A rental firm that lends production equipment to small electronics assemblers needs a benchtop 4-axis soldering robot. Customers solder through-hole parts in runs of a few weeks, eight hours a day, and one operator must load a board on one table while the iron works over the other. Two people carry each unit in and out about once a month. Strangers set it up, and it comes back with solder and flux on it. The firm's technician must reach the electrics with hand tools and close the machine again without realigning it.

It stands indoors on a bench, with a 230 V socket and shop air at 0.3 to 0.6 MPa. It takes 0.8 mm solder wire on 500 g spools, 68 mm in diameter, 56 long, with a 20 bore. The emergency stop must cut both drive power and tip heat; the electrical equipment follows IEC 60204-1.

The maker builds light bench machinery, 300 of these a year. No single tool may cost more than €3,000, and two fitters assemble without aligning jigs.

| Need | Target or limit |
|---|---|
| Strokes | X 500 mm, Y 300 mm at each of two tables, Z 100 mm, R 360° |
| Speeds | X and Y 500 mm/s, Z 400 mm/s, R 300°/s |
| Payload | 8 kg on each table, 2.5 kg at the tool |
| Repeatability | 0.05 mm |
| Tip | 360 °C; tilt settable from 15° to 35° without losing the taught point; yields at least 3 mm if it lands hard |
| Wire feed | up to 50 mm/s |
| Bench room, all travel included | 1,100 wide, 800 deep, 950 high |
| Mass | 75 kg |
| Power | 1,000 W |
| Works cost | €3,000 |

# The design

**What has to move, and how hard**

I allow 0.1 s to reach 500 mm/s, which is 5 m/s². A table with its saddle and fixture weighs about 1.9 kg, so with 8 kg on it the drive pushes 9.9 × 5 = 50 N. The head with feeder and spool comes to about 12.1 kg; with 2.5 kg at the tool it needs 14.6 × 5 = 73 N. The lifted parts, about 1.4 kg plus payload, need 3.9 × (9.8 + 5) = 58 N.

**Tables that travel under a fixed bridge**

One alternative is two fixed tables with the whole bridge travelling in Y. The beam and loaded head alone would then be 22.6 kg and need 113 N, more than one of the belt drives chosen below gives, so two would have to be kept in step. With moving tables the bridge stays still and stiff, and each table can come forward for loading while the other works.

The table centres stand 322 apart on a 700 wide base, with the tip cleaner between them. At the front end of its travel a table still stops 47 behind the fascia, so it never comes out over the operator's buttons. The temperature station is 308 high and the base only 125, so it hangs on the left column.

**Belts, because of speed and cost**

A ball screw of 10 mm lead would turn at 3,000 rpm for 500 mm/s. A stepper has little torque left there, and servos on four linear axes do not fit a €3,000 machine. A 20-tooth pulley of 3 mm pitch moves 60 mm a turn, so the motor runs at 500 rpm. A 2 N m stepper, taken at half its holding torque, gives 1 / 0.00955 = 105 N on X and Y. Z has a 1.2 N m motor and gets 63 N. At 6,400 microsteps a turn, one step is 0.009 mm.

All four linear axes share one belt clamp, idler yoke, tension anchor and home flag. Rubber buffers stand 2 beyond each end of stroke and take 1.4 J each. A loaded table coasting at full speed carries 1.2 J and gets one. The head carries 1.8 J and gets two.

**Keeping solder off the guides**

Spatter falls all day, so no rail of X, Y or Z lies open to it from above. Each table runs on one 15 mm miniature rail under a fixed cover. The saddle passes beneath the cover's lips and rises outside them, with gaps of 1.5 to 2. One rail costs less than two and suffices: 8 kg at the table's far edge stands 98 from the rail and gives 7.7 N m, shared by two blocks that bear about 45 N m each. X has two 12 mm rails with four blocks, behind a cover strip that the carriage reaches round.

**A bridge kept light for carrying**

The beam is an aluminium extrusion, 103 high and 84 deep, with a closed duct for cables. Its two flanges alone give about 3.0 × 10⁶ mm⁴, so the loaded head's 143 N bends the 700 span by 0.005 mm. The 32 × 100 columns with 5 mm walls are the softer part. With 372 free between base and beam and both ends clamped, 73 N sways them 0.012 mm; the joints will add to that.

Steel would be stiffer, but the deck alone would grow from 8.5 to about 25 kg and take the machine from 68 to 84 kg.

**A spindle that lifts and turns**

A ball spline would do both jobs, but is dear. I use a plain 12 mm ground spindle in a ball bush, and a 7.9 mm rod beside it that a slotted acetal fork takes round. Bush and fork sit in a drum on two thin bearings. The fork's 0.03 clearance at a radius of 14.8 is 0.12° of play; it barely moves the tip, which lies on the axis.

A 0.45 N m stepper at 3:1 gives 0.67 N m at speed. Turning 2.5 kg held 50 off the axis, with the holder, to 300°/s in 0.1 s needs about 0.5 N m.

With power off, the Z brake holds 1.2 / 0.00955 = 126 N against 38 N of weight.

**Tilting about the tip**

A simple pivot 177 above the tip would throw it 61 mm between 15° and 35°, and every point would need teaching again. So the holder slides on an arc centred on the tip, guided by a tongue in a groove and clamped by two screws. The iron rides a small sprung rail guide and gives 4 mm before the stop plate meets the arc.

**Wire, cables and the stop circuit**

A knurled wheel of 22 diameter drives the wire. Its motor's 0.2 N m at speed pushes with 18 N, and 50 mm/s needs only 43 rpm. A counter wheel on the wire reports both a jam and an empty spool.

The head's motor and sensor cables rise in the right column, run through the beam's duct and follow a drag chain of 42.5 bend radius. The iron's lead and the feed tube hang free, which limits R to one turn. Air passes a regulator and valve to the cleaner's nozzle.

The 150 W iron has its own transformer and controller, so its load stays off the drives' 24 V supply. One contact of the stop button drops the relay of the drivers, the Z brake and the relay in the station's live core.

**Ten dies and no moulds**

At 300 a year the tool limit rules out injection moulds and die casting, but not extrusion dies. Ten profiles make the parts of constant section: base side, cross member, front, column, beam, cover strip, carriage, table bed, table cover and saddle. Rail seats and shoulders are milled afterwards, because a profile as extruded is not straight enough. Most blocks and plates are 6061, and the covers of head and station are folded steel. Feed wheels and spindle are steel, because they wear. Rails, bearings, motors, drivers, chain, iron and connectors are bought.

**Dowels in place of aligning jigs**

Deck, table beds, columns and each end of the beam are set by a round dowel, and by diamond pins that bear only across the line to it. The Z rail still needs a shoulder and the R housing dowels, or the spindle must be aligned by hand. The fitters screw the base together, add the floor with the electrics on it, and then the left column, beam and right column. Head, feeder, chain and station follow; then the deck with both table units and the cleaner, the front, the rear panel and the iron.

For service the front and fixture come off and the head parks at one end. Six screws free the deck, which lifts 70 and draws forward as its leads and air hose are unplugged, and goes back on its dowels. It weighs about 20 kg with what it carries, so this takes two people.

**Check against the brief**

- Strokes: met on every axis, at 500, 300, 100 and 360°. Over a bare table only 81 of the Z stroke is usable, since the rest lies below its top and the program must stop short. Of the 300 in Y, 93 lies behind the table's rear edge and 9 before its front edge; they serve only work that overhangs there.
- Speeds and payload: met on X and Y by the force sums above; half torque at speed is to be tested. Z is to be tested: 58 of 63 N leaves only 5 N for friction and the rotor; if that is too little, the ramp must be gentler. R is to be tested too: 0.5 N m puts 34 N on the drive rod, which stands 111 free below the drum at the bottom of the stroke; with its clearance in the drum it lags about 0.6 mm, or 2.4°, and may have to be thicker.
- Repeatability: to be tested. The motors run open loop. By my estimate the tip spring presses with up to 5 N; at 40° tilt and the bottom of the stroke that leans the spindle about 0.2 mm. The lean repeats only if friction at the tip does; if not, the spring must be softer. Points must be taught under contact.
- Tip: tilt met, 12° to 40°; yield met, 4 mm along the iron, which is still 3.1 mm of height at 40°; 360 °C to be tested. No switch reports a hard landing yet; the float stop needs one.
- Wire feed: speed met; the spool's 20 bore fits the 19.7 sleeve; grip to be tested.
- Bench room: to be checked with the guards; met without them, at 963 wide with the head at its right end, 684 deep with the programmer's plug and rear cables, and 860 high.
- Mass: 68 kg without the guards; to be checked with them. Carrying by two is unsolved: 34 kg each exceeds the 25 kg of ISO 11228-1, so heavy units must come off first, and handles are missing.
- Power: met, about 560 W: some 400 W into the 350 W supply and 160 VA for the station.
- Stop and IEC 60204-1: to be tested. Drive power and tip heat each hang on one relay, whose contact can weld; each needs a second in series.
- Loading one table while the iron works over the other: missed. Nothing screens the operator from the moving head, so each site needs its own risk assessment. Before release the machine itself must have interlocked guards that keep hands from the head and the working table while the other table is loaded, within the 137 of width, 116 of depth and 7 kg that the brief's limits leave. Still to be worked out are where they stand so that the head can cross from table to table, how they keep it from the side being loaded, and whether they fit those limits. The stop relay cuts all six drivers at once, so the table being loaded also needs a cut-off of its own. The model has neither the guards nor this cut-off yet.
- Service without realigning: the dowels provide for it; to be tested. The technician needs a helper to lift the deck; the firm must still be asked for one, or the deck split.
- Works cost: not costed; parts, guards and each die must be priced before release. Steppers, belts, one shared drive set and the drive rod serve it.
- Eight-hour days, flux, set-up by strangers: not shown; life is to be worked out, cleaning and set-up tried.

Three more points stay open. The buffers suit a coasting axis; a table driven into one under power adds 0.8 J and overloads it, so Y needs paired buffers like X. R has no hard stop, so a lost count could wind up the lead; the drum needs a trailing stop. Long parts do not fit a tumbler, and their edges must be brushed by hand.

design.py (build123d, millimetres) builds the pieces and their assembly, and ends with product, the parts list, where each made piece names the folder of its shop programs. Part 1 of 5:

FILE: design.py
"""Benchtop four-axis soldering robot with two tables: X 500, Y 2 x 300, Z 100, R 360."""

import math
from contextlib import contextmanager

from build123d import *


# Stock sheet and plate
SHEET, TRAY_T, FLOOR_T, CAP_T, END_T, PLATE_6, PLATE_8, PLATE_10, PLATE_13, PLATE_19 = 1.21, 1.9, 2.28, 3.04, 4.76, 6.35, 7.94, 9.53, 12.7, 19.05
PITCH = {2.5: 0.45, 3: 0.5, 4: 0.7, 5: 0.8, 6: 1, 8: 1.25}
CLEAR = {2.5: 2.9, 3: 3.4, 4: 4.5, 5: 5.5, 6: 6.6, 8: 9}
COUNTERBORE = {3: 6, 4: 7.5, 5: 9.5, 6: 11}
CLINCH = {3: (4.2, 6.3, 1.5), 4: (5.4, 7.9, 2)}  # hole, body and height of a clinch nut

# Strokes, and where each axis stands in its stroke
X_STROKE, Y_STROKE, Z_STROKE, R_STROKE = 500, 300, 100, 360
SPINDLE_X, SPINDLE_Y, TIP_Z, TABLE_Y = 14, 340, 270, 163
OVERRUN = 2  # from each end of a stroke to its buffer
X_RANGE = (-X_STROKE / 2 - SPINDLE_X - OVERRUN, X_STROKE / 2 - SPINDLE_X + OVERRUN)
Y_RANGE = (-15 - OVERRUN, Y_STROKE - 15 + OVERRUN)
Z_RANGE = (7 - Z_STROKE - OVERRUN, 7 + OVERRUN)
TILT, TILT_RANGE, FLOAT = 20, (-8, 20), 4

# Base: x from the middle, y from the fascia, z from its underside
BASE_W, BASE_H, SIDE_W, SIDE_Y = 700, 125, 30, (53, 564.5)
FOOT_H, FOOT_D, FOOT_STUD, FOOT_U, FOOT_Y, SILL_U, LEDGE_T = 25, 36, 10, 54, (110, 510), 64, 8
DECK_Z, DECK_T, REBATE = FOOT_H + BASE_H, PLATE_10, 18
SLOT_Z, SLOT_MOUTH, SLOT_W, SLOT_LIP, SLOT_DEPTH = (20, 106), 8.2, 16.5, 3, 10
SIDE_PORT_U, SIDE_PORT_Z = 20, (40, 86)
LEDGE_U, LEDGE_Y = 24, (136, 294, 452)
CROSS_Y, CROSS_W, CROSS_PORT = (110, 440), 40, 11
NOSE_Y, FASCIA_H, NOSE_Z, SLOPE_Y, FRONT_WALL = -13, 48, (58, 82), 34, 3
FRONT_PORTS = [(4.5, 4.5), (-8, 68), (38, 119.5)]
CORNER_W, CORNER_Z, CORNER_SCREWS = 25.4, (8, 112), [(46.5, 26), (46.5, 92)]
BUTTON_PITCH, BUTTON_D, STOP_D, STOP_X = 56, 19, 22, 225
BUTTON_X = [-169, *(STOP_X + k * BUTTON_PITCH for k in (-4, -3, -2, -1, 1))]
ROCKER_HOLE, ROCKER_X, FASCIA_Z, SOCKET_X, SOCKET_SCREWS = (28.5, 22), (152, 237), 24.5, -266, 25
HARNESS_Y, HARNESS_Z, HARNESS_D = 516, 63, 32
DSUB_WINDOW, POST_TOP, UNC_4_40 = (20, 11.4), 6, (2.845, 0.635)  # DE-9: cut-out for the 19.3 x 10.7 rear shell, and its jack posts

# Dowels that set the axes to each other: pressed into one piece, and standing out into the next.
# Deck, Y modules, columns and the beam's ends each have one round dowel, and a diamond pin (the deck has two) that bears only across the line between it and the dowel
DOWEL_L, DOWEL_OUT, DIAMOND_D = 14, 4.5, 6
DECK_DOWEL_Y, LEFT_DIAMOND_Y, RIGHT_DIAMOND_Y = 80, 530, 215
MODULE_DOWEL, MODULE_DIAMOND, COLUMN_DOWEL, COLUMN_DIAMOND = (-38, 80), (-38, 500), (513, 6), (513, 119.5)
BEAM_DOWEL, BEAM_DIAMOND, EAR_DOWELS = (59, 47), (59, -47), [(8, 58), (-14, -58)]

# Inside the base, and its rear panel
TRAY_W, TRAY_Y, TRAY_Z, TRAY_FOOT = 560, (170, 450), 16, 18
TRAY_SCREWS = [(x, y) for x in (-260, 0, 260) for y in (TRAY_Y[0] - 11, TRAY_Y[1] + 11)]
DRIVER_PITCH = 40
DRIVERS = [(15 + DRIVER_PITCH * k, 350) for k in range(6)]
DRIVER_HOLES, SUPPLY_AT, SUPPLY_HOLES, RELAY_AT, RELAY_HOLES = 112, (-220, 305), (50, 150), (-110, 300), 48
STRIP_AT, STRIP_HOLES, HEATER_RELAY_AT, PANEL = (-70, 370), 88, (-125, 395), TRAY_T
EARTH_AT, REAR_EARTH, SIDE_EARTH, FRONT_EARTH, DECK_EARTH = (-200, 500), (-200, 40), (56, 470), (-294, 36), (-230, 475)
BOARD_AT, BOARD_SIZE, BOARD_T, STANDOFF_H, SPACER_H = (115, 228), (240, 90), 1.6, 10, 8
BOARD_HOLES = [(x, y) for x in (-115, 115) for y in (-40, 40)] + [(0, -21), (0, 21)]
FAN_AT, FAN_HOLES, INLET_AT, INLET_HOLE, INLET_SCREWS = (-50, 60), 71.5, (-255, 45), (28, 32), 36
VALVE_AT, VALVE_HOLES, REGULATOR_AT, REGULATOR_HOLES = (70, 40), 20, (260, 66), 28
CORD_GLAND, HOSE_OUT, HOSE_IN = (-290, 90), (22, 40), (124, 40)

# Columns and beam
COLUMN_W, COLUMN_D, COLUMN_H, COLUMN_Y, COLUMN_WALL = 32, 100, 600, 460, 5
COLUMN_BOLTS_Y, COLUMN_PORT = (482, 544), 5
WINDOW_AT, WINDOW_SIZE, WINDOW_R = (520, 558), (58, 54), 18
BEAM_H, BEAM_D, BEAM_FLANGE, BEAM_LIP, BEAM_BACK = 103, 84, 8.5, (8, 3.5), 5
BEAM_Z = FOOT_H + COLUMN_H - BEAM_H / 2
BEAM_SCREWS = [(COLUMN_Y + y, BEAM_Z + s * 46.5) for y in (12.5, 30, 44, 74) for s in (-1, 1)]
STRIP_L, STRIP_H, STRIP_D = 756, 81, 10
STRIP_SCREWS = [(sx * 372, sz * 23) for sx in (-1, 1) for sz in (-1, 1)]
WEB_Y, X_MOTOR_X, X_IDLER_X, X_RAIL_AT, X_BLOCK_AT = 499.5, -320, 301, 27.5, 35
CARRIAGE_L, CARRIAGE_X, EAR, EAR_T, EAR_FOOT, EAR_SCREWS = 100, 15, 42, 4.5, (6, 64.5), (44, 58)
RUN_GAP = 1.5  # between faces that pass each other as extruded
GUARD_W, GUARD_H, GUARD_D, GUARD_SCREWS = 60, 72, 36, (18, 46.5)
CHAIN_Y, CHAIN_W, CHAIN_H, CHAIN_PITCH, CHAIN_LINKS, CHAIN_TURN_X = 521, 36, 18, 22, (21, 6, 7), 196
CHAIN_R = CHAIN_PITCH / 2 / math.sin(math.pi / 2 / CHAIN_LINKS[1])
CHAIN_PAD = 2
CHAIN_TOP = FOOT_H + COLUMN_H + CHAIN_H + 2 * CHAIN_R + CHAIN_PAD
CHAIN_FIXED_X, CHAIN_MOVING_X = CHAIN_TURN_X - CHAIN_LINKS[0] * CHAIN_PITCH, CHAIN_TURN_X - CHAIN_LINKS[2] * CHAIN_PITCH
CHAIN_SCREWS, CHAIN_NOSE, CHAIN_TAIL = 7, 40, 22
BEAM_WAY_X, BEAM_WAY_D, BEAM_WAY_SUNK, IRON_WAY_X = -278, 28, 2, -215

# Belt drive of X, Y and Z: x across the belt, y toward the motor, z from the motor's face
FLOOR, WEB, CHANNEL_W, SEAT = 5, PLATE_13, 36.4, PLATE_13 + 13
BELT_W, BELT_T, BELT_Z, BELT_PITCH, TEETH, PULLEY_D, FLANGE_D, FLANGE_T = 15, 1.3, 6.5, 3, 20, 18.34, 23, 0.9
WHEEL_Z = (BELT_Z - 0.2 - FLANGE_T, BELT_Z + BELT_W + 0.2 + FLANGE_T)
PULLEY_SCREW_Z, NEMA23_FLANGE, NEMA23_BORE = 17, 5, 5.2
NEMA23_W, NEMA23_HOLES, NEMA23_PILOT, NEMA17_W, NEMA17_HOLES, NEMA17_PILOT = 57, 47.14, 38.1, 42.3, 31, 22
CLAMP_X, CLAMP_L, CLAMP_Z, CLAMP_LEAD, CLAMP_SCREWS = (1.2, 1.2 + 15.875), 30, SEAT - PLATE_19, 0.6, [(5, -10), (5, 10)]
FLAG_Z, FLAG_SCREWS, FLAG_Y, SENSOR_X, SENSOR_AHEAD = 15.5, 4, (-9, 30), 0.6, 26
SENSOR_HOLES, SENSOR_FOOT, SENSOR_H = [(-4, 7.5), (4, 7.5)], 2.5, 12
YOKE_W, YOKE_Y, YOKE_ARM_Z, YOKE_SLOTS, ANCHOR_Y = 22, (6, -15, -20, -34), (23, 29.5), [(-6.5, -27), (6.5, -27)], -40
ANCHOR_SCREWS, IDLER_BEARING_Z, IDLER_SHANK = [(x, ANCHOR_Y) for x, _ in YOKE_SLOTS], 10, 7
BUFFER_D, BUFFER_H, BUFFER_STUD, BUFFER_Z = 12, 15, 8, 19.3  # 1.4 J at half its height
STOP_H, STOP_FOOT, STOP_Y, STOP_HOLES = 24, 5.5, (-12, 0, 10, 22), [(0, -6), (0, 16)]
X_STOP_SIZE, X_STOP_SUNK, X_STOP_HOLES = (25.4, 15.875), 12, [(-6.75, 8), (6.75, 8)]
X_STOP_AT, Y_STOP_X, Z_STOP_X, SHOULDER_W, SHOULDER_H = 29, 35.5, 61.5, 3, 1.7
# Miniature guides: rail width, height, hole pitch, counterbore depth; block width, height, ground gap, length, holes across and along
MGN15C = (15, 10, 40, 4.5, 32, 16, 4, 42.1, 25, 20)
MGN12C = (12, 8, 25, 4.5, 27, 13, 3, 34.7, 20, 15)
MGN12H = (12, 8, 25, 4.5, 27, 13, 3, 45.4, 20, 20)
MGN9H = (9, 6.5, 20, 3.5, 20, 10, 2, 39.9, 15, 16)
X_RAIL, Y_RAIL, Z_RAIL, FLOAT_RAIL = (615, 25), (395, 10), (155, 6), (48, 2)  # length and holes

# Y modules: x from the middle, z from the deck
MODULE_X, MODULE_W, MODULE_H, LID_W, LID_LIP_Z, MODULE_WALL = 161, 106, 35, 126, 22.5, (10, 13.5)
MODULE_Y = (44 + END_T, 44 + END_T + 492)
BODY_PORT, LID_PORT = (48, 8), (59, 28.5)
Y_BELT_X, Y_MOTOR_Y, Y_IDLER_Y, Y_RAIL_X, Y_RAIL_Z, Y_BLOCK_AT = 15, 509, 95, -20, 6, 21.5
MODULE_SCREWS = [(x, y) for x in (-38, 38) for y in (62, 280, 450)]
SADDLE_L, SADDLE_W, SADDLE_TOP, TABLE_Z, TABLE_SIZE, TABLE_GRID = 76, 150, 30.5, 38, (156, 198), (42, 40)
SADDLE_NOTCH = 8
TABLE_SCREWS, TABLE_DOWELS = [(x, y) for x in (-70, 70) for y in (-30, 30)], {5: (-32, -62), 4: (32, 62)}  # two sizes: a fixture goes on one way only
FIXTURE_SIZE, FIXTURE_T, FIXTURE_AT, FIXTURE_SCREWS = (228, 194), 10, (12, -10), [(-63, -40), (63, -40)]
LOCATOR_L, LOCATOR_H, BAR_SIZE, BAR_AT, BAR_SCREWS, CLIPS = 24, 8, (150, 20, 9), (-12, 82), 56, [(-66, -22), (66, -22)]
CLIP_L, CLIP_T, CLIP_TURN, SIDE_PIN = 20, 3, 20, (-80, 58)

# Head: x and y from the spindle, z from the bench
HEAD_X, HEAD_Y, HEAD_Z, HEAD_CHAMFER = (-45, 81), (-30, 84), (495, 832), 14
BACK_X, BACK_Y, BACK_Z = (HEAD_X[0] + 1.4, HEAD_X[1] - 1.4), HEAD_Y[1] - WEB, (497, 830.5)
HEAD_SCREWS = [(HEAD_Y[1] - WEB / 2, z) for z in (514, 597, 700)]
Z_BELT_X, Z_MOTOR_Z, Z_IDLER_Z, Z_RAIL_X, SLIDE_Z, HEAD_WAY, HEAD_WAY_D = -4, 795, 579, 40, 710, (66, 765), 17
SLIDE_X, SLIDE_LUG, SLIDE_SUNK, ARM_W, ARM_Z, ARM_SCREWS = (-17, 54, 68), (-22, -4), 7.7, 34, (18, 34), 10
SLIDE_Y = HEAD_Y[1] - SEAT - PLATE_13
SPINDLE_D, SPINDLE_FOOT, ROD_D, ROD_X, ROD_L = 12, 437, 7.938, -14.8, 180
JOURNAL_D, ARM_LIP, ARM_KEEPERS = 10, 4, [(0, -14.9), (0, 14.9)]
DRUM_D, DRUM_Z, DRUM_FLANGE, DRUM_BORE, BUSH_D, BUSH_L = 40, (498, 540), 43.5, 14.5, 19, 28
ROD_WAY, FORK_T, FORK_SCREWS, R_FLAG_R = 8.4, 6, [(-12, -10), (-12, 10)], (8, 27.5)
HOUSING_Z, HOUSING_X, HOUSING_LIP, SHELF_T, HOUSING_SCREWS = (514, 530), (-30, 30, 76), 2, 8, (-14, 24, 48)
HOUSING_KEEPERS = [(sx * 21.1, sy * 21.1) for sx in (-1, 1) for sy in (-1, 1)]
R_TEETH, R_BELT_Z, R_BELT_W, R_MOTOR_AT, R_FLAG_SCREWS = (75, 25), 499, 6, (52, 25.2), [(14, -6), (14, 6)]
R_PULLEY_Z, R_SCREW_Z = (R_BELT_Z - 1.1, R_BELT_Z + R_BELT_W + 1.1), 509.5
R_SENSOR_Y, R_BRACKET_SCREWS = 35, [(-6, 48), (6, 48)]
HOOD_Y, HOOD_SCREWS, BRACKET_SCREWS = 206, [(y, CHAIN_TOP + 12) for y in (104, 190)], [(x, CHAIN_TOP + 14) for x in (30, 68)]
STAY_Z, STAY_X, STAY_SCREWS, BRACKET_WAY = HEAD_Z[1] - SHEET - PLATE_13 / 2, 52, 24, (-15, CHAIN_Y - SPINDLE_Y)
HOOD_WAY, COVER_SLOT, BELT_GUARD_SCREWS = (187, 761), 41, [(x, HEAD_Y[1] - WEB / 2) for x in (-10, 10)]

# Iron holder: from the tip; the iron's own z runs along the iron
COLLAR_X, COLLAR_Y, COLLAR_Z, LEG_T, LEG_Z, PINCH_X = 20, (-18, 22), (194, 210), 10, 158, 13
ARC_R, ARC_T, ARC_ENDS, SLOT_R, SLOT_SPREAD = (163, 190), 10, (-28, 24), 177, 3.5
TONGUE_W, TONGUE_H, GROOVE_H, GROOVE_END, FINGER_W = 12, 1.3, 1.5, 15.5, 5
CARRIER_W, CARRIER_Z, CARRIER_SCREWS = 24, (92, 188), (170, 183)
IRON_D, IRON_L, BARREL_D, GRIP_Z, GRIP_W, GRIP_X = 16, 177, 13, (110, 152.4), 38, 13
GRIP_SCREWS, STOP_SCREWS, SPRING_X = [(-13.5, 120), (-13.5, 142)], [(-14.5, -4.5), (-14.5, 4.5)], -25
STOP_TOP = GRIP_Z[1] + PLATE_6
FLOAT_SPRING = (STOP_TOP - 4, ARC_R[0] + 3)
NEEDLE_ARM_Z, POST_AT, POST_Z, POST_D, SWIVEL_Z = (76, 84), (-14, -23), (50, 125), 4, 57
TIES, TUBE_D, TUBE_BESIDE = [(149, 400, 512), (156, 400, 400)], 3, 4.1  # where the feed tube is tied to the iron's lead, as they stand in the machine
NEEDLE_ANGLE, NEEDLE_SWIVEL, NEEDLE_L, LINK_X, LINK_W, SWIVEL_D, SWIVEL_OUT = 30, 64, 95, (-9.5, -4.5), 10, 8, 4.5

# Feeder: from the drive wheel's axis on the face of its plate
FEEDER_AT, FEEDER_W, FEEDER_Y, FEEDER_Z, FEEDER_STEP = (176, 43, 715), 64, (-33, 41), (-60, 44), (-11, -39)
WHEEL_D, WHEEL_X, LEVER_X, PIVOT, FEED_SPRING, RELEASE = 22, (9.5, 17.5), 0.5, (-22, 34), (25, -15, -27), 4.58
WIRE_X, WIRE_Y = sum(WHEEL_X) / 2, -WHEEL_D / 2
FRONT_SCREWS = [(x, z) for x in (-FEEDER_W + PLATE_8 / 2, -PLATE_8 / 2) for z in (-11, 25)]
CORNER_POST_SCREWS, LOBE_W = [(FEEDER_Y[1] - PLATE_13 / 2, z) for z in (5, 30)], 19
FEEDER_SCREWS = {"plate": [(-PLATE_8 / 2, -42)], "post": [(-PLATE_8 - PLATE_13 / 2, 17.5)], "side": [(-FEEDER_W + PLATE_8 / 2, z) for z in (-45, 0)], "floor": [(x, -49.5) for x in (-46, -32)], "roof": [(x, 40) for x in (-46, -18)]}
INLET_SCREW_AT, OUTLET_SCREW_AT, SEAT_SCREWS, JAM_SCREWS = [(-3, 23), (-3, 38)], [(-18, -24), (-4, -31)], [(18, -31), (32, -31)], [(6, -53), (30, -53)]
FEEDER_WAYS, FEEDER_DROP = {"iron": (-17, -25), "feed": (-30, 0), "jam": (6, -49)}, (-17, 14)
PROBE_Z, PROBE_D, COUNTER_D, WIRE_D, PLUG_L = -23, 7, 6, 0.8, 26
UPRIGHT_X, UPRIGHT_Z, UPRIGHT_FOOT, UPRIGHT_TAB = (108, 192), (642, 841), (46, 722), (205, 683, 752)
UPRIGHT_SCREWS, LEDGE_SCREWS, TAB_PITCH = [(x, z) for x in (55, 70) for z in (654, 712)], [(115, 648.5), (185, 648.5)], 25
AXLE_AT, AXLE_D, AXLE_L, SPOOL_D, SPOOL_L, SPOOL_BORE = (156, 826), 12.7, 86, 68, 56, 20
SPOOL_GAP, COLLAR_AT = 0.3, 72

# Temperature station: from the middle of its lower front edge
STATION_W, STATION_H, STATION_D, STATION_Z = 122, 308, 116, 200
LCD_Z, LCD_WINDOW, KEY_Z, KEY_PITCH, KEY_D, STATION_ROCKER = 238, (62, 40), 197, 21, 14, (23, 112)
STATION_POSTS, STATION_BOARD_Z, STATION_BOARD = [(x, z) for z in (195, 275) for x in (-52, 52)], (160, 282), 112
STATION_BOLTS = [(y, z) for y in (16, 105) for z in (173, 277)]
STATION_CORNERS = [(x, z) for x in (-52, 52) for z in (9, STATION_H - 9)]
STATION_SCREWS = [(16, 40), (16, 268)]
TRANSFORMER_Z, STATION_GLAND, STATION_SOCKET, STATION_EARTH, STATION_BOND = 105, (-20, 35), (0, 265), (30, 35), (30, 60)
CLAMP_PLATE = (135, 162, 288)

# Tip cleaner: from the middle of its lower front edge
CLEANER_AT, CLEANER_W, CLEANER_L, CLEANER_BASE, CLEANER_H, CLEANER_WALL = (9, 307), 53.975, 150, 19.05, 60.325, 4
CLEANER_FLOOR, CLEANER_SCREWS, AIR_X, AIR_Z, CLEANER_MOUTH = 8, [(2, 25), (2, 105)], (-13, 16), 9.5, (44, 50)
MAGNET_AT, MAGNET_D = (0, 65), 10
NOZZLE_BLOCK_Z, NOZZLE_POST, NOZZLE_Z, NOZZLE_SCREWS = 58, (-12, -7), 94, (-2, 7)

# Plugs on the two boards, from their middles
AXIS_NAMES, PANEL_NAMES = ("Y left", "X", "Z", "R", "Y right", "feed"), ("programmer", "start left", "run", "pause", "reset", "enable", "clean", "stop", "start right")
CONTROL_PLUGS = {**{name: (x - BOARD_AT[0], 37) for name, (x, _) in zip(AXIS_NAMES, DRIVERS)},
                 **{name: (x + DRIVER_PITCH / 2 - BOARD_AT[0], 37) for name, (x, _) in zip(("Y left home", "fan", "valve", "Y right home"), DRIVERS)},
                 **{name: (22 * (k - 4), -37) for k, name in enumerate(PANEL_NAMES)},
                 **{name: (112, 12 * (2 - k)) for k, name in enumerate(("X home", "jam", "R home", "brake", "Z home"))},
                 "supply": (-112, 12), "relay": (-112, -12), "heat": (-112, 27)}
STATION_PLUGS = {"supply": (25, -50), "heater": (-25, -50), "thermocouple": (-25, 52)}

SIDES = {"+X": (1, 0, 0), "-X": (-1, 0, 0), "+Y": (0, 1, 0), "-Y": (0, -1, 0), "+Z": (0, 0, 1), "-Z": (0, 0, -1)}
LOW, HIGH = (Align.CENTER, Align.CENTER, Align.MIN), (Align.CENTER, Align.CENTER, Align.MAX)
CUT = Mode.SUBTRACT


def span(size, middle=0):
    return middle - size / 2, middle + size / 2


def corners(across, along, at=(0, 0)):
    return [(u, v) for u in span(across, at[0]) for v in span(along, at[1])]


def shifted(points, du=0, dv=0):
    return [(u + du, v + dv) for u, v in points]


def mirrored(half):
    """The whole of an outline that is symmetric about its second axis."""
    return [*half, *((-p[0], *p[1:]) for p in reversed(half))]


def polar(radius, degrees):
    """A point at an angle from the second axis, toward the first."""
    return radius * math.sin(math.radians(degrees)), radius * math.cos(math.radians(degrees))


def spots(side, at, points):
    """Places on the face that looks toward side, z out of the face; points are the two other coordinates, in x, y, z order."""
    if isinstance(side, Plane):
        return [side.location * Pos(u, v, at) for u, v in points]
    k = "XYZ".index(side[1])
    return [Plane(origin=(*p[:k], at, *p[k:]), x_dir=(0, 1, 0) if k == 0 else (1, 0, 0), z_dir=SIDES[side]).location for p in points]


def block(x, y, z, mode=Mode.ADD):
    with Locations((x[0], y[0], z[0])):
        Box(x[1] - x[0], y[1] - y[0], z[1] - z[0], align=(Align.MIN,) * 3, mode=mode)


def bosses(side, at, points, d, height, mode=Mode.ADD):
    with Locations(*spots(side, at, points)):
        Cylinder(d / 2, abs(height), align=LOW if height > 0 else HIGH, mode=mode)


def outline(points, mode=Mode.ADD):
    """A polygon in the current sketch; a third number rounds that corner."""
    face = Face(Wire.make_polygon([p[:2] for p in points]))
    for u, v, radius in (p for p in points if len(p) == 3):
        face = face.fillet_2d(radius, [face.vertices().sort_by_distance((u, v))[0]])
    add(face, mode=mode)


def screw_port(at, m, mouth):
    """An extrusion's screw port at the core size of its thread, open toward the angle mouth."""
    core = m - PITCH[m]
    with Locations(Pos(*at) * Rot(0, 0, mouth)):
        Circle(core / 2, mode=CUT)
        Rectangle(2 * core, core / 2, align=(Align.MIN, Align.CENTER), mode=CUT)


def holes(side, at, points, d, depth=None, tap=0, sink=0, counterbore=None, fit=False):
    """Holes from a face, through if they have no depth. tap: the thread's pitch; sink: a 90 degree countersink or lead-in; fit: reamed or bored."""
    with Locations(*spots(side, at, points)):
        Cylinder(d / 2, depth or 800, align=HIGH, mode=CUT)
        if tap and depth:
            Cylinder((d - tap) / 2, depth + 2 * tap, align=HIGH, mode=CUT)
        if fit and depth and d < 14:
            Cylinder((d - 0.2) / 2, depth + 0.5, align=HIGH, mode=CUT)
        if sink:
            Cone(d / 2, sink / 2, (sink - d) / 2, align=HIGH, mode=CUT)
        if counterbore:
            Cylinder(counterbore[0] / 2, counterbore[1], align=HIGH, mode=CUT)


def tapped(side, at, points, m, depth=None):
    holes(side, at, points, m, depth, tap=PITCH[m])


def clearance(side, at, points, m, depth=None, sunk=0, countersunk=False):
    holes(side, at, points, CLEAR[m], depth, sink=2.24 * m * countersunk, counterbore=(COUNTERBORE[m], sunk) if sunk else None)


def dowel_holes(side, at, points, d, depth=None, tight=False):
    """Reamed for ISO 2338 dowels, which are pressed in or slip in."""
    holes(side, at, points, d + (-0.02 if tight else 0.02), depth, sink=d + 0.6, fit=True)


def slit(x, y, z):
    """A saw cut."""
    block(x, y, z, CUT)


def folded(plane, path, t, reach):
    """Sheet of thickness t along a path of its middle plane, bent at an inside radius of t, from reach[0] to reach[1] off the plane."""
    with BuildSketch(plane.offset(reach[0])) as section:
        with BuildLine():
            FilletPolyline(*path, radius=1.5 * t)
        trace(line_width=t)
    extrude(section.sketch, amount=reach[1] - reach[0], dir=plane.z_dir)


def turned(profile, mode=Mode.ADD):
    """A body of revolution about z from its (diameter, z) corners."""
    with BuildSketch(Plane.XZ) as section:
        outline([(d / 2, z) for d, z in profile])
    revolve(section.sketch, Axis.Z, mode=mode)


def rail_holes(guide, rail, middle, every=1):
    places = [middle + (k - (rail[1] - 1) / 2) * guide[2] for k in range(rail[1])]
    return sorted({*places[::every], places[-1]})


def block_holes(guide, centres):
    return [p for centre in centres for p in corners(guide[8], guide[9], centre)]


def facing(origin, x_dir, z_dir):
    return Plane(origin=origin, x_dir=x_dir, z_dir=z_dir).location


# Each belt axis along its belt, from the motor: the idler, and the clamp as drawn and at the two ends of its stroke
X_BELT = (X_MOTOR_X - X_IDLER_X, *(X_MOTOR_X - SPINDLE_X - CARRIAGE_X - x for x in (0, *X_RANGE[::-1])))
Y_BELT = (Y_IDLER_Y - Y_MOTOR_Y, *(TABLE_Y - Y_MOTOR_Y + y for y in (0, *Y_RANGE)))
Z_BELT = (Z_IDLER_Z - Z_MOTOR_Z, *(SLIDE_Z - Z_MOTOR_Z + z for z in (0, *Z_RANGE)))
X_BLOCKS, Y_BLOCKS = corners(2 * X_RAIL_AT, 2 * X_BLOCK_AT), [(Y_RAIL_X, y) for y in (-Y_BLOCK_AT, Y_BLOCK_AT)]
X_RAIL_SCREWS = [(x, y) for x in (-X_RAIL_AT, X_RAIL_AT) for y in rail_holes(MGN12C, X_RAIL, sum(X_BELT[2:]) / 2, 2)]
Y_RAIL_SCREWS = [(Y_RAIL_X - Y_BELT_X, y) for y in rail_holes(MGN15C, Y_RAIL, sum(Y_BELT[2:]) / 2)]
Z_RAIL_SCREWS = [(Z_RAIL_X - Z_BELT_X, y) for y in rail_holes(MGN12H, Z_RAIL, sum(Z_BELT[2:]) / 2)]


def end_stops(belt, x, faces):
    """Where two stop blocks stand, whose buffers meet these two faces of the carriage, saddle or slide plate."""
    return [Pos(x, belt[2] + faces[0] - BUFFER_H) * Rot(0, 0, 180), Pos(x, belt[3] + faces[1] + BUFFER_H)]


def holes_of(places, points):
    """The holes of pieces that stand at places, on the face under them."""
    return [tuple((place * Pos(*p)).position)[:2] for place in places for p in points]


X_STOPS = [end for x in span(2 * X_STOP_AT) for end in end_stops(X_BELT, x, span(CARRIAGE_L))]
Y_STOPS = end_stops(Y_BELT, Y_STOP_X - Y_BELT_X, span(SADDLE_L))
Z_STOPS = end_stops(Z_BELT, Z_STOP_X - Z_BELT_X, SLIDE_LUG)
X_AXIS = Plane(origin=(X_MOTOR_X, WEB_Y - COLUMN_Y, 0), x_dir=(0, 0, 1), z_dir=(0, -1, 0))
Y_AXIS = Plane(origin=(Y_BELT_X, Y_MOTOR_Y, 0))
Z_AXIS = Plane(origin=(Z_BELT_X, HEAD_Y[1], Z_MOTOR_Z), x_dir=(1, 0, 0), z_dir=(0, -1, 0))
SLOPE_RISE = Vector(0, SLOPE_Y - NOSE_Y, BASE_H - NOSE_Z[1])
SLOPE = Plane(origin=Vector(0, NOSE_Y, NOSE_Z[1]) + SLOPE_RISE / 2, x_dir=(1, 0, 0), z_dir=Vector(1, 0, 0).cross(SLOPE_RISE))
SIDE_SCREWS = [(s * (BASE_W / 2 - LEDGE_U), y) for s in (-1, 1) for y in LEDGE_Y]
FEET = [(s * (BASE_W / 2 - FOOT_U), y) for s in (-1, 1) for y in FOOT_Y]
DECK_DOWEL, LEFT_DIAMOND, RIGHT_DIAMOND = (LEDGE_U - BASE_W / 2, DECK_DOWEL_Y), (LEDGE_U - BASE_W / 2, LEFT_DIAMOND_Y), (BASE_W / 2 - LEDGE_U, RIGHT_DIAMOND_Y)
FRONT_L = BASE_W - 2 * CAP_T


def belt_axis_holes(axis, belt, top):
    """Seats of a belt axis's motor, idler and sensor, in a bed whose top stands so high."""
    sensor = belt[3] + SENSOR_AHEAD
    holes(axis, top, [(0, 0)], NEMA23_PILOT + 0.1, top + 1)  # NEMA 23 pilot
    tapped(axis, top, corners(NEMA23_HOLES, NEMA23_HOLES), 5, top + 1)
    tapped(axis, FLOOR, [*shifted(YOKE_SLOTS + ANCHOR_SCREWS, 0, belt[0]), *shifted(SENSOR_HOLES, SENSOR_X, sensor)], 3, FLOOR + 1)
    holes(axis, FLOOR, [(SENSOR_X, sensor)], 5, FLOOR + 1)


# ---------------------------------------------------------------- base

def side_profile(hand):
    """A side of the base, its outer face at x = 0; hand is 1 where the inside lies toward +x."""
    wall, ledge, inner = 3, LEDGE_T, SLOT_DEPTH + 3
    with BuildPart() as side:
        with BuildSketch(Plane.XZ.offset(-SIDE_Y[1])):
            outline([(hand * u, z) for u, z in [(0, 0), (REBATE, 0), (REBATE, FLOOR_T), (SIDE_W, FLOOR_T), (SIDE_W, BASE_H - DECK_T), (REBATE, BASE_H - DECK_T), (REBATE, BASE_H), (0, BASE_H)]])
            outline([(hand * u, z) for u, z in [(SIDE_W, FLOOR_T), (SILL_U, FLOOR_T), (SILL_U, FLOOR_T + ledge), (SIDE_W, FLOOR_T + ledge)]])  # sill that stands on the feet
            low, high, floor, roof = SLOT_Z[0] + SLOT_W / 2 + wall, SLOT_Z[1] - SLOT_W / 2 - wall, FLOOR_T + ledge, BASE_H - DECK_T - ledge
            outline([(hand * u, z, 1) for u, z in [(inner, floor), (SIDE_W - wall, floor), (SIDE_W - wall, roof), (inner, roof), (inner, high), (wall, high), (wall, low), (inner, low)]], CUT)
            with Locations(*[(hand * SLOT_DEPTH / 2, z) for z in SLOT_Z]):  # slots for 8 mm T-nuts
                Rectangle(SLOT_DEPTH, SLOT_MOUTH, mode=CUT)
                with Locations((hand * SLOT_LIP / 2, 0)):
                    Rectangle(SLOT_DEPTH - SLOT_LIP, SLOT_W, mode=CUT)
            for z in SIDE_PORT_Z:
                with Locations((hand * (SIDE_PORT_U + 1.5), z)):
                    RectangleRounded(12, 9, 2)
                screw_port((hand * SIDE_PORT_U, z), 5, 90 + hand * 90)
        extrude(amount=SIDE_Y[1] - SIDE_Y[0])
        outside, inside = ("-X", "+X")[::hand]
        for end, at in zip(("-Y", "+Y"), SIDE_Y):
            tapped(end, at, [(hand * SIDE_PORT_U, z) for z in SIDE_PORT_Z], 5, 14)
        tapped("+Z", BASE_H - DECK_T, [(hand * LEDGE_U, y) for y in LEDGE_Y], 4, ledge + 1)
        tapped("-Z", FLOOR_T, [(hand * LEDGE_U, y) for y in LEDGE_Y], 4, ledge + 1)
        tapped("-Z", FLOOR_T, [(hand * FOOT_U, y) for y in FOOT_Y], 8, ledge + 1)
        cross = [(y + s * CROSS_PORT, SLOT_Z[1] - 2) for y in CROSS_Y for s in (-1, 1)]
        holes(inside, hand * SIDE_W, cross, CLEAR[4], wall + 1)
        holes(outside, 0, cross, COUNTERBORE[4], SIDE_W - wall)
        for at, d in ((COLUMN_DOWEL, 5), (COLUMN_DIAMOND, 4)):
            dowel_holes(outside, 0, [at], d, DOWEL_L - DOWEL_OUT + 0.5, tight=True)
        dowel_holes("+Z", BASE_H - DECK_T, [(hand * LEDGE_U, y) for y in ([DECK_DOWEL_Y, LEFT_DIAMOND_Y] if hand > 0 else [RIGHT_DIAMOND_Y])], 4, ledge + 1, tight=True)
        if hand < 0:
            holes(outside, 0, [(HARNESS_Y, HARNESS_Z)], HARNESS_D)
            holes(outside, 0, [(HARNESS_Y, HARNESS_Z)], HARNESS_D + 4, wall + 1)
        else:
            tapped("+Z", FLOOR_T + ledge, [SIDE_EARTH], 4, ledge + 1)
    return side.part


def make_left_side():
    return side_profile(1)


def make_right_side():
    return side_profile(-1)


def make_cross_member():
    top, wall = BASE_H - DECK_T - SLOT_Z[1] + 2, 2.5
    with BuildPart() as member:
        with BuildSketch(Plane.YZ):
            RectangleRounded(CROSS_W, 2 * top, 1)
            RectangleRounded(CROSS_W - 2 * wall, 2 * top - 2 * wall, 1, mode=CUT)
            for s in (-1, 1):
                with Locations((s * (CROSS_PORT + 2.5), 0)):
                    RectangleRounded(12.6, 7.5, 2)
                screw_port((s * CROSS_PORT, 0), 4, 90 + s * 90)
        extrude(amount=BASE_W / 2 - SIDE_W, both=True)
        for side, s in (("-X", -1), ("+X", 1)):
            tapped(side, s * (BASE_W / 2 - SIDE_W), [(-CROSS_PORT, 0), (CROSS_PORT, 0)], 4, 12)
    return member.part


def front_outline():
    return [(SIDE_Y[0], 0), (0, 0, 1), (0, FASCIA_H, 4), (NOSE_Y, NOSE_Z[0], 5), (NOSE_Y, NOSE_Z[1], 7), (SLOPE_Y, BASE_H, 7), (SIDE_Y[0], BASE_H)]


def make_front_profile():
    w = FRONT_WALL
    with BuildPart() as front:
        with BuildSketch(Plane.YZ):
            outline(front_outline())
            knee = w * math.tan(math.atan2(SLOPE_RISE.Y, SLOPE_RISE.Z) / 2), w * math.tan(math.atan2(SLOPE_RISE.Z, SLOPE_RISE.Y) / 2)
            outline([(SIDE_Y[0], w), (w, w), (w, FASCIA_H + 1.5, 7), (NOSE_Y + w, NOSE_Z[0] + 1.5, 2), (NOSE_Y + w, NOSE_Z[1] - knee[0], 4), (SLOPE_Y + knee[1], BASE_H - w, 4), (SIDE_Y[0], BASE_H - w)], CUT)
            for at, mouth in zip(FRONT_PORTS, (45, 0, -90)):
                with Locations(at):
                    Circle(3.8)
                screw_port(at, 3, mouth)
        extrude(amount=FRONT_L / 2, both=True)
        with BuildSketch(Plane.XZ):
            with Locations(*[(x, FASCIA_Z) for x in ROCKER_X]):
                RectangleRounded(*ROCKER_HOLE, 1.7)
            with Locations((SOCKET_X, FASCIA_Z)):
                RectangleRounded(*DSUB_WINDOW, 1.7)  # DE-9 cut-out
        extrude(amount=-w, mode=CUT)
        holes(SLOPE, 0, [(x, 0) for x in BUTTON_X], BUTTON_D, w + 1)
        holes(SLOPE, 0, [(STOP_X, 0)], STOP_D, w + 1)
        tapped("-Y", 0, [(x, FASCIA_Z) for x in span(SOCKET_SCREWS, SOCKET_X)], 3, w + 1)
        holes("-Z", 0, [FRONT_EARTH], 4, w + 1, fit=True)
        for side, s in (("-X", -1), ("+X", 1)):
            tapped(side, s * FRONT_L / 2, FRONT_PORTS, 3, 9)
    return front.part


def make_end_cap():
    with BuildPart() as cap:
        with BuildSketch(Plane.YZ):
            outline(front_outline())
        extrude(amount=CAP_T / 2, both=True)
        clearance("+X", CAP_T / 2, FRONT_PORTS + CORNER_SCREWS, 3)
    return cap.part


def corner_block(hand):
    with BuildPart() as corner:
        block(sorted((hand * CAP_T, hand * (CAP_T + CORNER_W))), (SIDE_Y[0] - PLATE_13, SIDE_Y[0]), CORNER_Z)
        clearance("-Y", SIDE_Y[0] - PLATE_13, [(hand * SIDE_PORT_U, z) for z in SIDE_PORT_Z], 5)
        tapped("-X" if hand > 0 else "+X", hand * CAP_T, CORNER_SCREWS, 3, 9)
    return corner.part


def make_left_corner_block():
    return corner_block(1)


def make_right_corner_block():
    return corner_block(-1)


def make_deck():
    """Lifts off with the Y modules and the cleaner on it, to bare the electrics, and comes back onto its dowels."""
    with BuildPart() as deck:
        with BuildSketch():
            with Locations((0, sum(SIDE_Y) / 2)):
                Rectangle(BASE_W - 2 * REBATE - 0.4, SIDE_Y[1] - SIDE_Y[0])
            with Locations(*[(s * MODULE_X + Y_BELT_X, Y_MOTOR_Y - 8) for s in (-1, 1)]):
                RectangleRounded(NEMA23_W + 5, NEMA23_W + 21, 4, mode=CUT)  # ways for the Y motors
        extrude(amount=-DECK_T)
        clearance("+Z", 0, SIDE_SCREWS, 4, countersunk=True)
        tapped("+Z", 0, [p for s in (-1, 1) for p in shifted(MODULE_SCREWS, s * MODULE_X)], 4)
        clearance("+Z", 0, shifted(CLEANER_SCREWS, *CLEANER_AT), 4)
        dowel_holes("+Z", 0, [p for s in (-1, 1) for p in shifted([MODULE_DOWEL, MODULE_DIAMOND], s * MODULE_X)], 4, tight=True)
        dowel_holes("-Z", -DECK_T, [DECK_DOWEL], 4, DOWEL_OUT + 1)
        dowel_holes("-Z", -DECK_T, [LEFT_DIAMOND, RIGHT_DIAMOND], DIAMOND_D, DOWEL_OUT + 0.3)
        tapped("-Z", -DECK_T, [DECK_EARTH], 4, 6)
    return deck.part


def make_floor():
    with BuildPart() as floor:
        with BuildSketch():
            with Locations((0, sum(SIDE_Y) / 2)):
                Rectangle(BASE_W - 2 * REBATE - 0.4, SIDE_Y[1] - SIDE_Y[0])
            with Locations((0, 105)), GridLocations(16, 1, 25, 1):
                SlotOverall(50, 5, rotation=90, mode=CUT)
        extrude(amount=FLOOR_T)
        clearance("+Z", FLOOR_T, SIDE_SCREWS, 4)
        clearance("+Z", FLOOR_T, FEET, 8)
        holes("+Z", FLOOR_T, TRAY_SCREWS, CLINCH[4][0])
        holes("+Z", FLOOR_T, [EARTH_AT], 4, fit=True)
    return floor.part


UNIT_SCREWS = [(x, v) for (x, y), pitch in [*((p, DRIVER_HOLES) for p in DRIVERS), (RELAY_AT, RELAY_HOLES), (HEATER_RELAY_AT, RELAY_HOLES), (STRIP_AT, STRIP_HOLES)] for v in span(pitch, y)]


def make_tray():
    t = TRAY_T
    y0, y1, low, high = TRAY_Y[0] + t / 2, TRAY_Y[1] - t / 2, FLOOR_T + t / 2, TRAY_Z - t / 2
    with BuildPart() as tray:
        folded(Plane.YZ, [(TRAY_Y[0] - TRAY_FOOT, low), (y0, low), (y0, high), (y1, high), (y1, low), (TRAY_Y[1] + TRAY_FOOT, low)], t, span(TRAY_W))
        clearance("+Z", FLOOR_T + t, TRAY_SCREWS, 4)
        clearance("+Z", TRAY_Z, corners(*SUPPLY_HOLES, SUPPLY_AT), 4)
        holes("+Z", TRAY_Z, UNIT_SCREWS, CLINCH[4][0])
        holes("+Z", TRAY_Z, shifted(BOARD_HOLES, *BOARD_AT), 4.2)
    return tray.part


REAR_SCREWS = [(s * (BASE_W / 2 - SIDE_PORT_U), z) for s in (-1, 1) for z in SIDE_PORT_Z]


def make_rear_panel():
    with BuildPart() as panel:
        with BuildSketch(Plane.XZ):
            with Locations((0, BASE_H / 2)):
                RectangleRounded(BASE_W, BASE_H, 1.5)
            with Locations(INLET_AT):
                RectangleRounded(*INLET_HOLE, 1, mode=CUT)
            for k in range(-4, 5):
                with Locations((FAN_AT[0], FAN_AT[1] + 8 * k)):
                    SlotOverall(round(2 * math.sqrt(38 ** 2 - (8 * k) ** 2)), 5, mode=CUT)
        extrude(amount=-PANEL)
        clearance("+Y", PANEL, REAR_SCREWS, 5)
        clearance("+Y", PANEL, corners(FAN_HOLES, FAN_HOLES, FAN_AT) + [(x, REGULATOR_AT[1]) for x in span(REGULATOR_HOLES, REGULATOR_AT[0])], 4)
        clearance("+Y", PANEL, [(x, VALVE_AT[1]) for x in span(VALVE_HOLES, VALVE_AT[0])], 3)
        holes("+Y", PANEL, [REAR_EARTH], 4, fit=True)
        clearance("+Y", PANEL, [(x, INLET_AT[1]) for x in span(INLET_SCREWS, INLET_AT[0])], 3)
        holes("+Y", PANEL, [CORD_GLAND], 12.2)
        holes("+Y", PANEL, [HOSE_OUT, HOSE_IN], 10)
    return panel.part


# ---------------------------------------------------------------- bridge

COLUMN_PORTS = [(0, COLUMN_Y + COLUMN_PORT), (0, COLUMN_Y + COLUMN_D - COLUMN_PORT)]
COLUMN_BOLTS = [(y, z) for y in COLUMN_BOLTS_Y for z in SLOT_Z]


def column(hand):
    """hand is 1 on the right."""
    outside, inside = ("+X", "-X")[::hand]
    face, top = hand * COLUMN_W / 2, shifted(BEAM_SCREWS, 0, -FOOT_H)
    with BuildPart() as post:
        with BuildSketch():
            with Locations((0, COLUMN_Y + COLUMN_D / 2)):
                RectangleRounded(COLUMN_W, COLUMN_D, 1)
                RectangleRounded(COLUMN_W - 2 * COLUMN_WALL, COLUMN_D - 2 * COLUMN_WALL, 1, mode=CUT)
            for at, mouth in zip(COLUMN_PORTS, (90, -90)):
                with Locations(at):
                    Circle(3.4)
                screw_port(at, 3, mouth)
        extrude(amount=COLUMN_H)
        if hand > 0:
            with BuildSketch(Plane.YZ), Locations(WINDOW_AT):
                RectangleRounded(*WINDOW_SIZE, WINDOW_R)
            extrude(amount=COLUMN_W, both=True, mode=CUT)
            holes(inside, -face, [(HARNESS_Y, HARNESS_Z)], HARNESS_D, COLUMN_WALL + 1)
        else:
            clearance(outside, face, [(COLUMN_Y + y, STATION_Z - FOOT_H + z) for y, z in STATION_BOLTS[:2]], 4)
        holes(outside, face, COLUMN_BOLTS, 12.5, COLUMN_WALL + 1)
        holes(outside, face, top, COUNTERBORE[4], COLUMN_WALL + 1)
        clearance(inside, -face, COLUMN_BOLTS, 6, COLUMN_WALL + 1)
        clearance(inside, -face, top, 4, COLUMN_WALL + 1)
        dowel_holes(inside, -face, [COLUMN_DOWEL], 5, COLUMN_WALL + 1)
        dowel_holes(inside, -face, shifted([BEAM_DOWEL], COLUMN_Y, BEAM_Z - FOOT_H), 4, COLUMN_WALL + 1)
        dowel_holes(inside, -face, [COLUMN_DIAMOND, *shifted([BEAM_DIAMOND], COLUMN_Y, BEAM_Z - FOOT_H)], DIAMOND_D, COLUMN_WALL + 1)
        tapped("-Y", COLUMN_Y, [(x - hand * (BASE_W + COLUMN_W) / 2, BEAM_Z - FOOT_H + z) for x, z in STRIP_SCREWS if x * hand > 0], 3, COLUMN_WALL + 1)
        tapped("+Z", COLUMN_H, COLUMN_PORTS, 3, 8)
    return post.part


def make_left_column():
    return column(-1)


def make_right_column():
    return column(1)


def make_column_cap():
    with BuildPart() as cap:
        with BuildSketch(), Locations((0, COLUMN_Y + COLUMN_D / 2)):
            RectangleRounded(COLUMN_W, COLUMN_D, 1)
        extrude(amount=CAP_T)
        clearance("+Z", CAP_T, COLUMN_PORTS, 3, countersunk=True)
    return cap.part


CHAIN_FIXED = [(CHAIN_FIXED_X - CHAIN_NOSE + 8, CHAIN_Y + s * CHAIN_SCREWS) for s in (-1, 1)]
CHAIN_MOVING = [(CHAIN_MOVING_X - CHAIN_TAIL / 2, CHAIN_Y + s * CHAIN_SCREWS) for s in (-1, 1)]
GUARD_HOLES = corners(2 * GUARD_SCREWS[0], 2 * GUARD_SCREWS[1], (X_MOTOR_X + 2, 0))

def make_beam():
    """y from the columns' fronts, z from its middle."""
    top, inner, web = BEAM_H / 2, BEAM_H / 2 - BEAM_FLANGE, WEB_Y - COLUMN_Y
    with BuildPart() as beam:
        with BuildSketch(Plane(origin=(0, 0, 0), x_dir=(0, 0, 1), z_dir=(-1, 0, 0))):
            half = [(top, BEAM_D, 1), (top, 0, 1), (top - BEAM_LIP[1], 0), (top - BEAM_LIP[1], BEAM_LIP[0]), (inner, BEAM_LIP[0]), (inner, web - WEB), (CHANNEL_W / 2, web - WEB), (CHANNEL_W / 2, web - FLOOR)]
            outline(mirrored(half))
            with Locations((0, (web + BEAM_D - BEAM_BACK) / 2)):
                RectangleRounded(2 * inner, BEAM_D - BEAM_BACK - web, 1, mode=CUT)  # cable duct
        extrude(amount=BASE_W / 2, both=True)
        with BuildSketch(X_AXIS.offset(WEB)):  # shoulders of the two MGN12 rails, left standing when their seats are milled
            edge = X_RAIL_AT - MGN12C[0] / 2
            with Locations(*[(x, sum(X_BELT[2:]) / 2) for x in span(edge + CHANNEL_W / 2)]):
                Rectangle(edge - CHANNEL_W / 2, X_RAIL[0])
        extrude(amount=SHOULDER_H)
        with BuildSketch(Plane.XZ.offset(-BEAM_D)), Locations((X_MOTOR_X - 10, 0)):
            RectangleRounded(NEMA23_W + 25, NEMA23_W + 5, 6)  # way for the motor
        extrude(amount=BEAM_BACK, mode=CUT)
        belt_axis_holes(X_AXIS, X_BELT, WEB)
        tapped(X_AXIS, WEB, X_RAIL_SCREWS, 3, 8)
        tapped(X_AXIS, WEB, holes_of(X_STOPS, X_STOP_HOLES), 4, WEB + 1)
        for side, s in (("-X", -1), ("+X", 1)):
            tapped(side, s * BASE_W / 2, shifted(BEAM_SCREWS, -COLUMN_Y, -BEAM_Z), 4, 14)
            dowel_holes(side, s * BASE_W / 2, [BEAM_DOWEL, BEAM_DIAMOND], 4, DOWEL_L - DOWEL_OUT + 0.5, tight=True)
        tapped("+Z", top, shifted(CHAIN_FIXED, 0, -COLUMN_Y), 3, BEAM_FLANGE + 1)
        holes("+Z", top, [(BEAM_WAY_X, CHAIN_Y - COLUMN_Y)], BEAM_WAY_D, BEAM_FLANGE + 1, counterbore=(BEAM_WAY_D + 3, BEAM_WAY_SUNK))
        tapped("+Y", BEAM_D, GUARD_HOLES, 3, 5.5)
        holes("+Y", BEAM_D, [(IRON_WAY_X, -20)], 12, BEAM_BACK + 1)
    return beam.part


def make_beam_cover():
    wall = 2.5
    with BuildPart() as cover:
        with BuildSketch(Plane.YZ):
            outline([(0, -STRIP_H / 2), (-STRIP_D, -STRIP_H / 2, 6), (-STRIP_D, STRIP_H / 2, 6), (0, STRIP_H / 2)])
            for z0, z1 in ((-STRIP_H / 2 + 3.5, -27), (-19, 19), (27, STRIP_H / 2 - 3.5)):  # hollow back
                outline([(0, z0), (wall - STRIP_D, z0, 2.5), (wall - STRIP_D, z1, 2.5), (0, z1)], CUT)
        extrude(amount=STRIP_L / 2, both=True)
        clearance("-Y", -STRIP_D, STRIP_SCREWS, 3)
    return cover.part


def make_motor_guard():
    t, h = SHEET, GUARD_H / 2
    with BuildPart() as guard:
        folded(Plane.YZ, [(t / 2, -BEAM_H / 2), (t / 2, -h), (GUARD_D, -h), (GUARD_D, h), (t / 2, h), (t / 2, BEAM_H / 2)], t, span(GUARD_W, X_MOTOR_X + 2))
        with BuildSketch(Plane.XZ.offset(-GUARD_D)), Locations((X_MOTOR_X + 2, 0)), GridLocations(10, 1, 5, 1):
            SlotOverall(44, 4, rotation=90)
        extrude(amount=t, both=True, mode=CUT)
        clearance("+Y", t, GUARD_HOLES, 3)
    return guard.part


EAR_HOLES = corners(2 * EAR_SCREWS[0], 2 * EAR_SCREWS[1])


def make_carriage():
    """x across the beam, y along it, z toward the head; its ears pass above and below the beam's cover."""
    front, tip = WEB_Y - COLUMN_Y - RUN_GAP, WEB_Y - SPINDLE_Y - HEAD_Y[1]
    half, step = BEAM_H / 2 - BEAM_FLANGE - RUN_GAP, WEB_Y - COLUMN_Y - BEAM_LIP[0] + RUN_GAP
    with BuildPart() as carriage:
        with BuildSketch(Plane.XZ):
            outline(mirrored([(half, SEAT), (half, step), (EAR + EAR_T, step), (EAR + EAR_T, tip - EAR_FOOT[0], 1), (EAR_FOOT[1], tip - EAR_FOOT[0], 1), (EAR_FOOT[1], tip, 1), (EAR, tip, 1), (EAR, front)]))
        extrude(amount=CARRIAGE_L / 2, both=True)
        with BuildSketch(Plane.XY.offset(SEAT)), Locations((0, -CARRIAGE_L / 2)):
            RectangleRounded(YOKE_W + 3, 64, 4)  # room for the idler's yoke
        extrude(amount=YOKE_ARM_Z[1] + 0.7 - SEAT, mode=CUT)
        clearance("+Z", front, block_holes(MGN12C, X_BLOCKS) + CLAMP_SCREWS, 3, sunk=front - SEAT - 7)
        clearance("+Z", tip, [(z, x) for x, z in EAR_HOLES], 5, EAR_FOOT[0] + 1)
        dowel_holes("+Z", tip, [(z, -x) for x, z in EAR_DOWELS], 4, EAR_FOOT[0] + 1, tight=True)
    return carriage.part


# ---------------------------------------------------------------- pieces of every belt axis

SEAT_695 = 12.99


def make_idler_pin():
    foot, collar, (shoulder, top), shank = IDLER_BEARING_Z - 0.5, IDLER_BEARING_Z + 8, YOKE_ARM_Z, IDLER_SHANK + 0.03
    with BuildPart() as pin:
        turned([(0, foot), (4.2, foot), (5.005, foot + 0.4), (5.005, collar), (7.4, collar), (9, collar + 0.8), (9, shoulder), (shank, shoulder), (shank, top - 0.5), (shank - 0.8, top - 0.1), (0, top - 0.1)])
    return pin.part


def make_idler_yoke():
    """Its throat stands 3.5 off the wheel's flange: the belt, 2.4 over its teeth, passes there while the yoke is off the bed."""
    nose, throat, back, heel = YOKE_Y
    with BuildPart() as yoke:
        with BuildSketch(Plane.YZ):
            outline([(heel, FLOOR), (throat, FLOOR), (throat, YOKE_ARM_Z[0]), (nose, YOKE_ARM_Z[0]), (nose, YOKE_ARM_Z[1]), (back, YOKE_ARM_Z[1]), (back, FLOOR + PLATE_8), (heel, FLOOR + PLATE_8)])
        extrude(amount=YOKE_W / 2, both=True)
        with BuildSketch(Plane.XY.offset(FLOOR)), Locations(*YOKE_SLOTS):
            SlotCenterToCenter(3, CLEAR[3], rotation=90)
        extrude(amount=PLATE_8, mode=CUT)
        holes("-Z", YOKE_ARM_Z[0], [(0, 0)], IDLER_SHANK, sink=IDLER_SHANK + 0.6, fit=True)
        tapped("-Y", heel, [(0, FLOOR + PLATE_8 / 2)], 3, 13)
    return yoke.part


def make_tension_anchor():
    with BuildPart() as anchor:
        block(span(YOKE_W), span(PLATE_8, ANCHOR_Y), (FLOOR, FLOOR + PLATE_8))
        clearance("+Z", FLOOR + PLATE_8, ANCHOR_SCREWS, 3)
        clearance("-Y", ANCHOR_Y - PLATE_8 / 2, [(0, FLOOR + PLATE_8 / 2)], 3)
    return anchor.part


BELT_X = (PULLEY_D / 2, PULLEY_D / 2 + BELT_T)


def make_belt_clamp():
    """Is pushed down over the belt: nine teeth sit tight in the grooves of the slot's inner wall, and its outer wall keeps them there."""
    with BuildPart() as clamp:
        block(CLAMP_X, span(CLAMP_L), (CLAMP_Z, SEAT))
        with BuildSketch(Plane.XZ):
            outline([(BELT_X[0] - CLAMP_LEAD, CLAMP_Z), (BELT_X[1] + CLAMP_LEAD, CLAMP_Z), (sum(BELT_X) / 2, CLAMP_Z + CLAMP_LEAD + BELT_T / 2)])
        extrude(amount=CLAMP_L / 2, both=True, mode=CUT)
        holes("-Z", CLAMP_Z, [(BELT_X[0] - 0.35, k * BELT_PITCH) for k in range(-4, 5)], 1.7, BELT_Z + BELT_W + 1 - CLAMP_Z)  # HTD 3M
        slit(BELT_X, span(CLAMP_L), (CLAMP_Z, BELT_Z + BELT_W))
        tapped("+Z", SEAT, CLAMP_SCREWS, 3, 6.5)
        tapped("-X", CLAMP_X[0], [(y, FLAG_Z) for y in (-FLAG_SCREWS, FLAG_SCREWS)], 3, 5.5)
    return clamp.part


def make_stop_block():
    """From the face that carries the buffer."""
    toe, face, back, heel = STOP_Y
    with BuildPart() as stop:
        block(span(PLATE_13), (toe, heel), (0, STOP_FOOT))
        block(span(PLATE_13), (face, back), (0, STOP_H))
        clearance("+Z", STOP_FOOT, STOP_HOLES, 4)
        tapped("-Y", face, [(0, BUFFER_Z)], 4)
    return stop.part


def make_x_stop_block():
    """From the face that carries the buffer."""
    with BuildPart() as stop:
        block(span(X_STOP_SIZE[0]), (0, X_STOP_SIZE[1]), (0, STOP_H))
        clearance("+Z", STOP_H, X_STOP_HOLES, 4, sunk=X_STOP_SUNK)
        tapped("-Y", 0, [(0, BUFFER_Z)], 4, BUFFER_STUD + 1)
    return stop.part


def make_home_flag():
    with BuildPart() as flag:
        with BuildSketch(Plane.YZ.offset(CLAMP_X[0])), Locations((sum(FLAG_Y) / 2, FLAG_Z)):
            RectangleRounded(FLAG_Y[1] - FLAG_Y[0], 8, 1)
        extrude(amount=-SHEET)
        clearance("+X", CLAMP_X[0], [(y, FLAG_Z) for y in (-FLAG_SCREWS, FLAG_SCREWS)], 3)
    return flag.part


# ---------------------------------------------------------------- Y modules

def make_y_body():
    wall_x, seat = MODULE_W / 2 - MODULE_WALL[0], span(MGN15C[0], Y_RAIL_X)
    with BuildPart() as body:
        with BuildSketch(Plane.XZ.offset(-MODULE_Y[1])):
            outline(mirrored([(MODULE_W / 2, 0), (MODULE_W / 2, MODULE_WALL[1], 1), (wall_x, MODULE_WALL[1], 1), (wall_x, FLOOR)]))
            outline([(seat[0] - SHOULDER_W, FLOOR), (seat[1], FLOOR), (seat[1], Y_RAIL_Z), (seat[0], Y_RAIL_Z), (seat[0], Y_RAIL_Z + SHOULDER_H), (seat[0] - SHOULDER_W, Y_RAIL_Z + SHOULDER_H)])  # milled seat and shoulder of an MGN15 rail
            for s in (-1, 1):
                screw_port((s * BODY_PORT[0], BODY_PORT[1]), 3, 90 + s * 90)
        extrude(amount=MODULE_Y[1] - MODULE_Y[0])
        belt_axis_holes(Y_AXIS, Y_BELT, FLOOR)
        tapped(Y_AXIS, Y_RAIL_Z, Y_RAIL_SCREWS, 3)
        tapped(Y_AXIS, FLOOR, holes_of(Y_STOPS, STOP_HOLES), 4)
        clearance("+Z", FLOOR, MODULE_SCREWS, 4)
        dowel_holes("+Z", FLOOR, [MODULE_DOWEL], 4)
        dowel_holes("+Z", FLOOR, [MODULE_DIAMOND], DIAMOND_D)
        for side, at in zip(("-Y", "+Y"), MODULE_Y):
            tapped(side, at, mirrored([BODY_PORT]), 3, 9)
    return body.part


def make_y_cover():
    lip, skin = LID_W / 2 - 8, 2.5
    with BuildPart() as cover:
        with BuildSketch(Plane.XZ.offset(-MODULE_Y[1])):
            outline(mirrored([(LID_W / 2, MODULE_H, 1), (LID_W / 2, LID_LIP_Z, 1), (lip, LID_LIP_Z, 1), (lip, MODULE_H - skin)]))
            for s in (-1, 1):
                screw_port((s * LID_PORT[0], LID_PORT[1]), 3, 90 + s * 90)
        extrude(amount=MODULE_Y[1] - MODULE_Y[0])
        for side, at in zip(("-Y", "+Y"), MODULE_Y):
            tapped(side, at, mirrored([LID_PORT]), 3, 9)
    return cover.part


def make_y_end_plate():
    with BuildPart() as plate:
        with BuildSketch(Plane.XZ):
            outline(mirrored([(MODULE_W / 2, 0, 1), (MODULE_W / 2, LID_LIP_Z - 1, 1), (LID_W / 2, LID_LIP_Z - 1, 1), (LID_W / 2, MODULE_H, 1)]))
        extrude(amount=END_T)
        clearance("-Y", -END_T, mirrored([BODY_PORT, LID_PORT]), 3)
    return plate.part


SADDLE_CLAMP = shifted(CLAMP_SCREWS, Y_BELT_X)


def make_saddle():
    seat, wing, cheek = Y_RAIL_Z + MGN15C[5], (MODULE_WALL[1] + 1.5, LID_LIP_Z - 1.5), LID_W / 2 + 2
    with BuildPart() as saddle:
        with BuildSketch(Plane.XZ):
            outline(mirrored([(41, seat), (41, wing[0], 1), (MODULE_W / 2 + 2, wing[0]), (MODULE_W / 2 + 2, 4, 1), (SADDLE_W / 2, 4, 1), (SADDLE_W / 2, TABLE_Z), (cheek, TABLE_Z), (cheek, wing[1]), (MODULE_W / 2, wing[1]), (MODULE_W / 2, SADDLE_TOP, 1)]))
            rib = Y_BELT_X + CLAMP_X[1] + 0.5
            outline([(rib, seat), (rib, wing[0], 1), (43, wing[0]), (43, seat)])  # meets the buffers
            with Locations((Y_BELT_X + sum(CLAMP_X) / 2, seat)):
                Rectangle(CLAMP_X[1] - CLAMP_X[0] + 1, 2 * (SEAT - seat), mode=CUT)  # groove for the belt clamp
        extrude(amount=SADDLE_L / 2, both=True)
        with BuildSketch(Plane.XY.offset(seat)), Locations((Y_BELT_X, -SADDLE_L / 2)):
            RectangleRounded(YOKE_W + 3, 2 * SADDLE_NOTCH, 4)  # room for the idler while the buffer gives
        extrude(amount=SADDLE_TOP - seat, mode=CUT)
        clearance("+Z", SADDLE_TOP, block_holes(MGN15C, Y_BLOCKS), 3, sunk=4)
        clearance("+Z", SADDLE_TOP, SADDLE_CLAMP, 3, countersunk=True)
        tapped("+Z", TABLE_Z, TABLE_SCREWS, 4, 10)
    return saddle.part
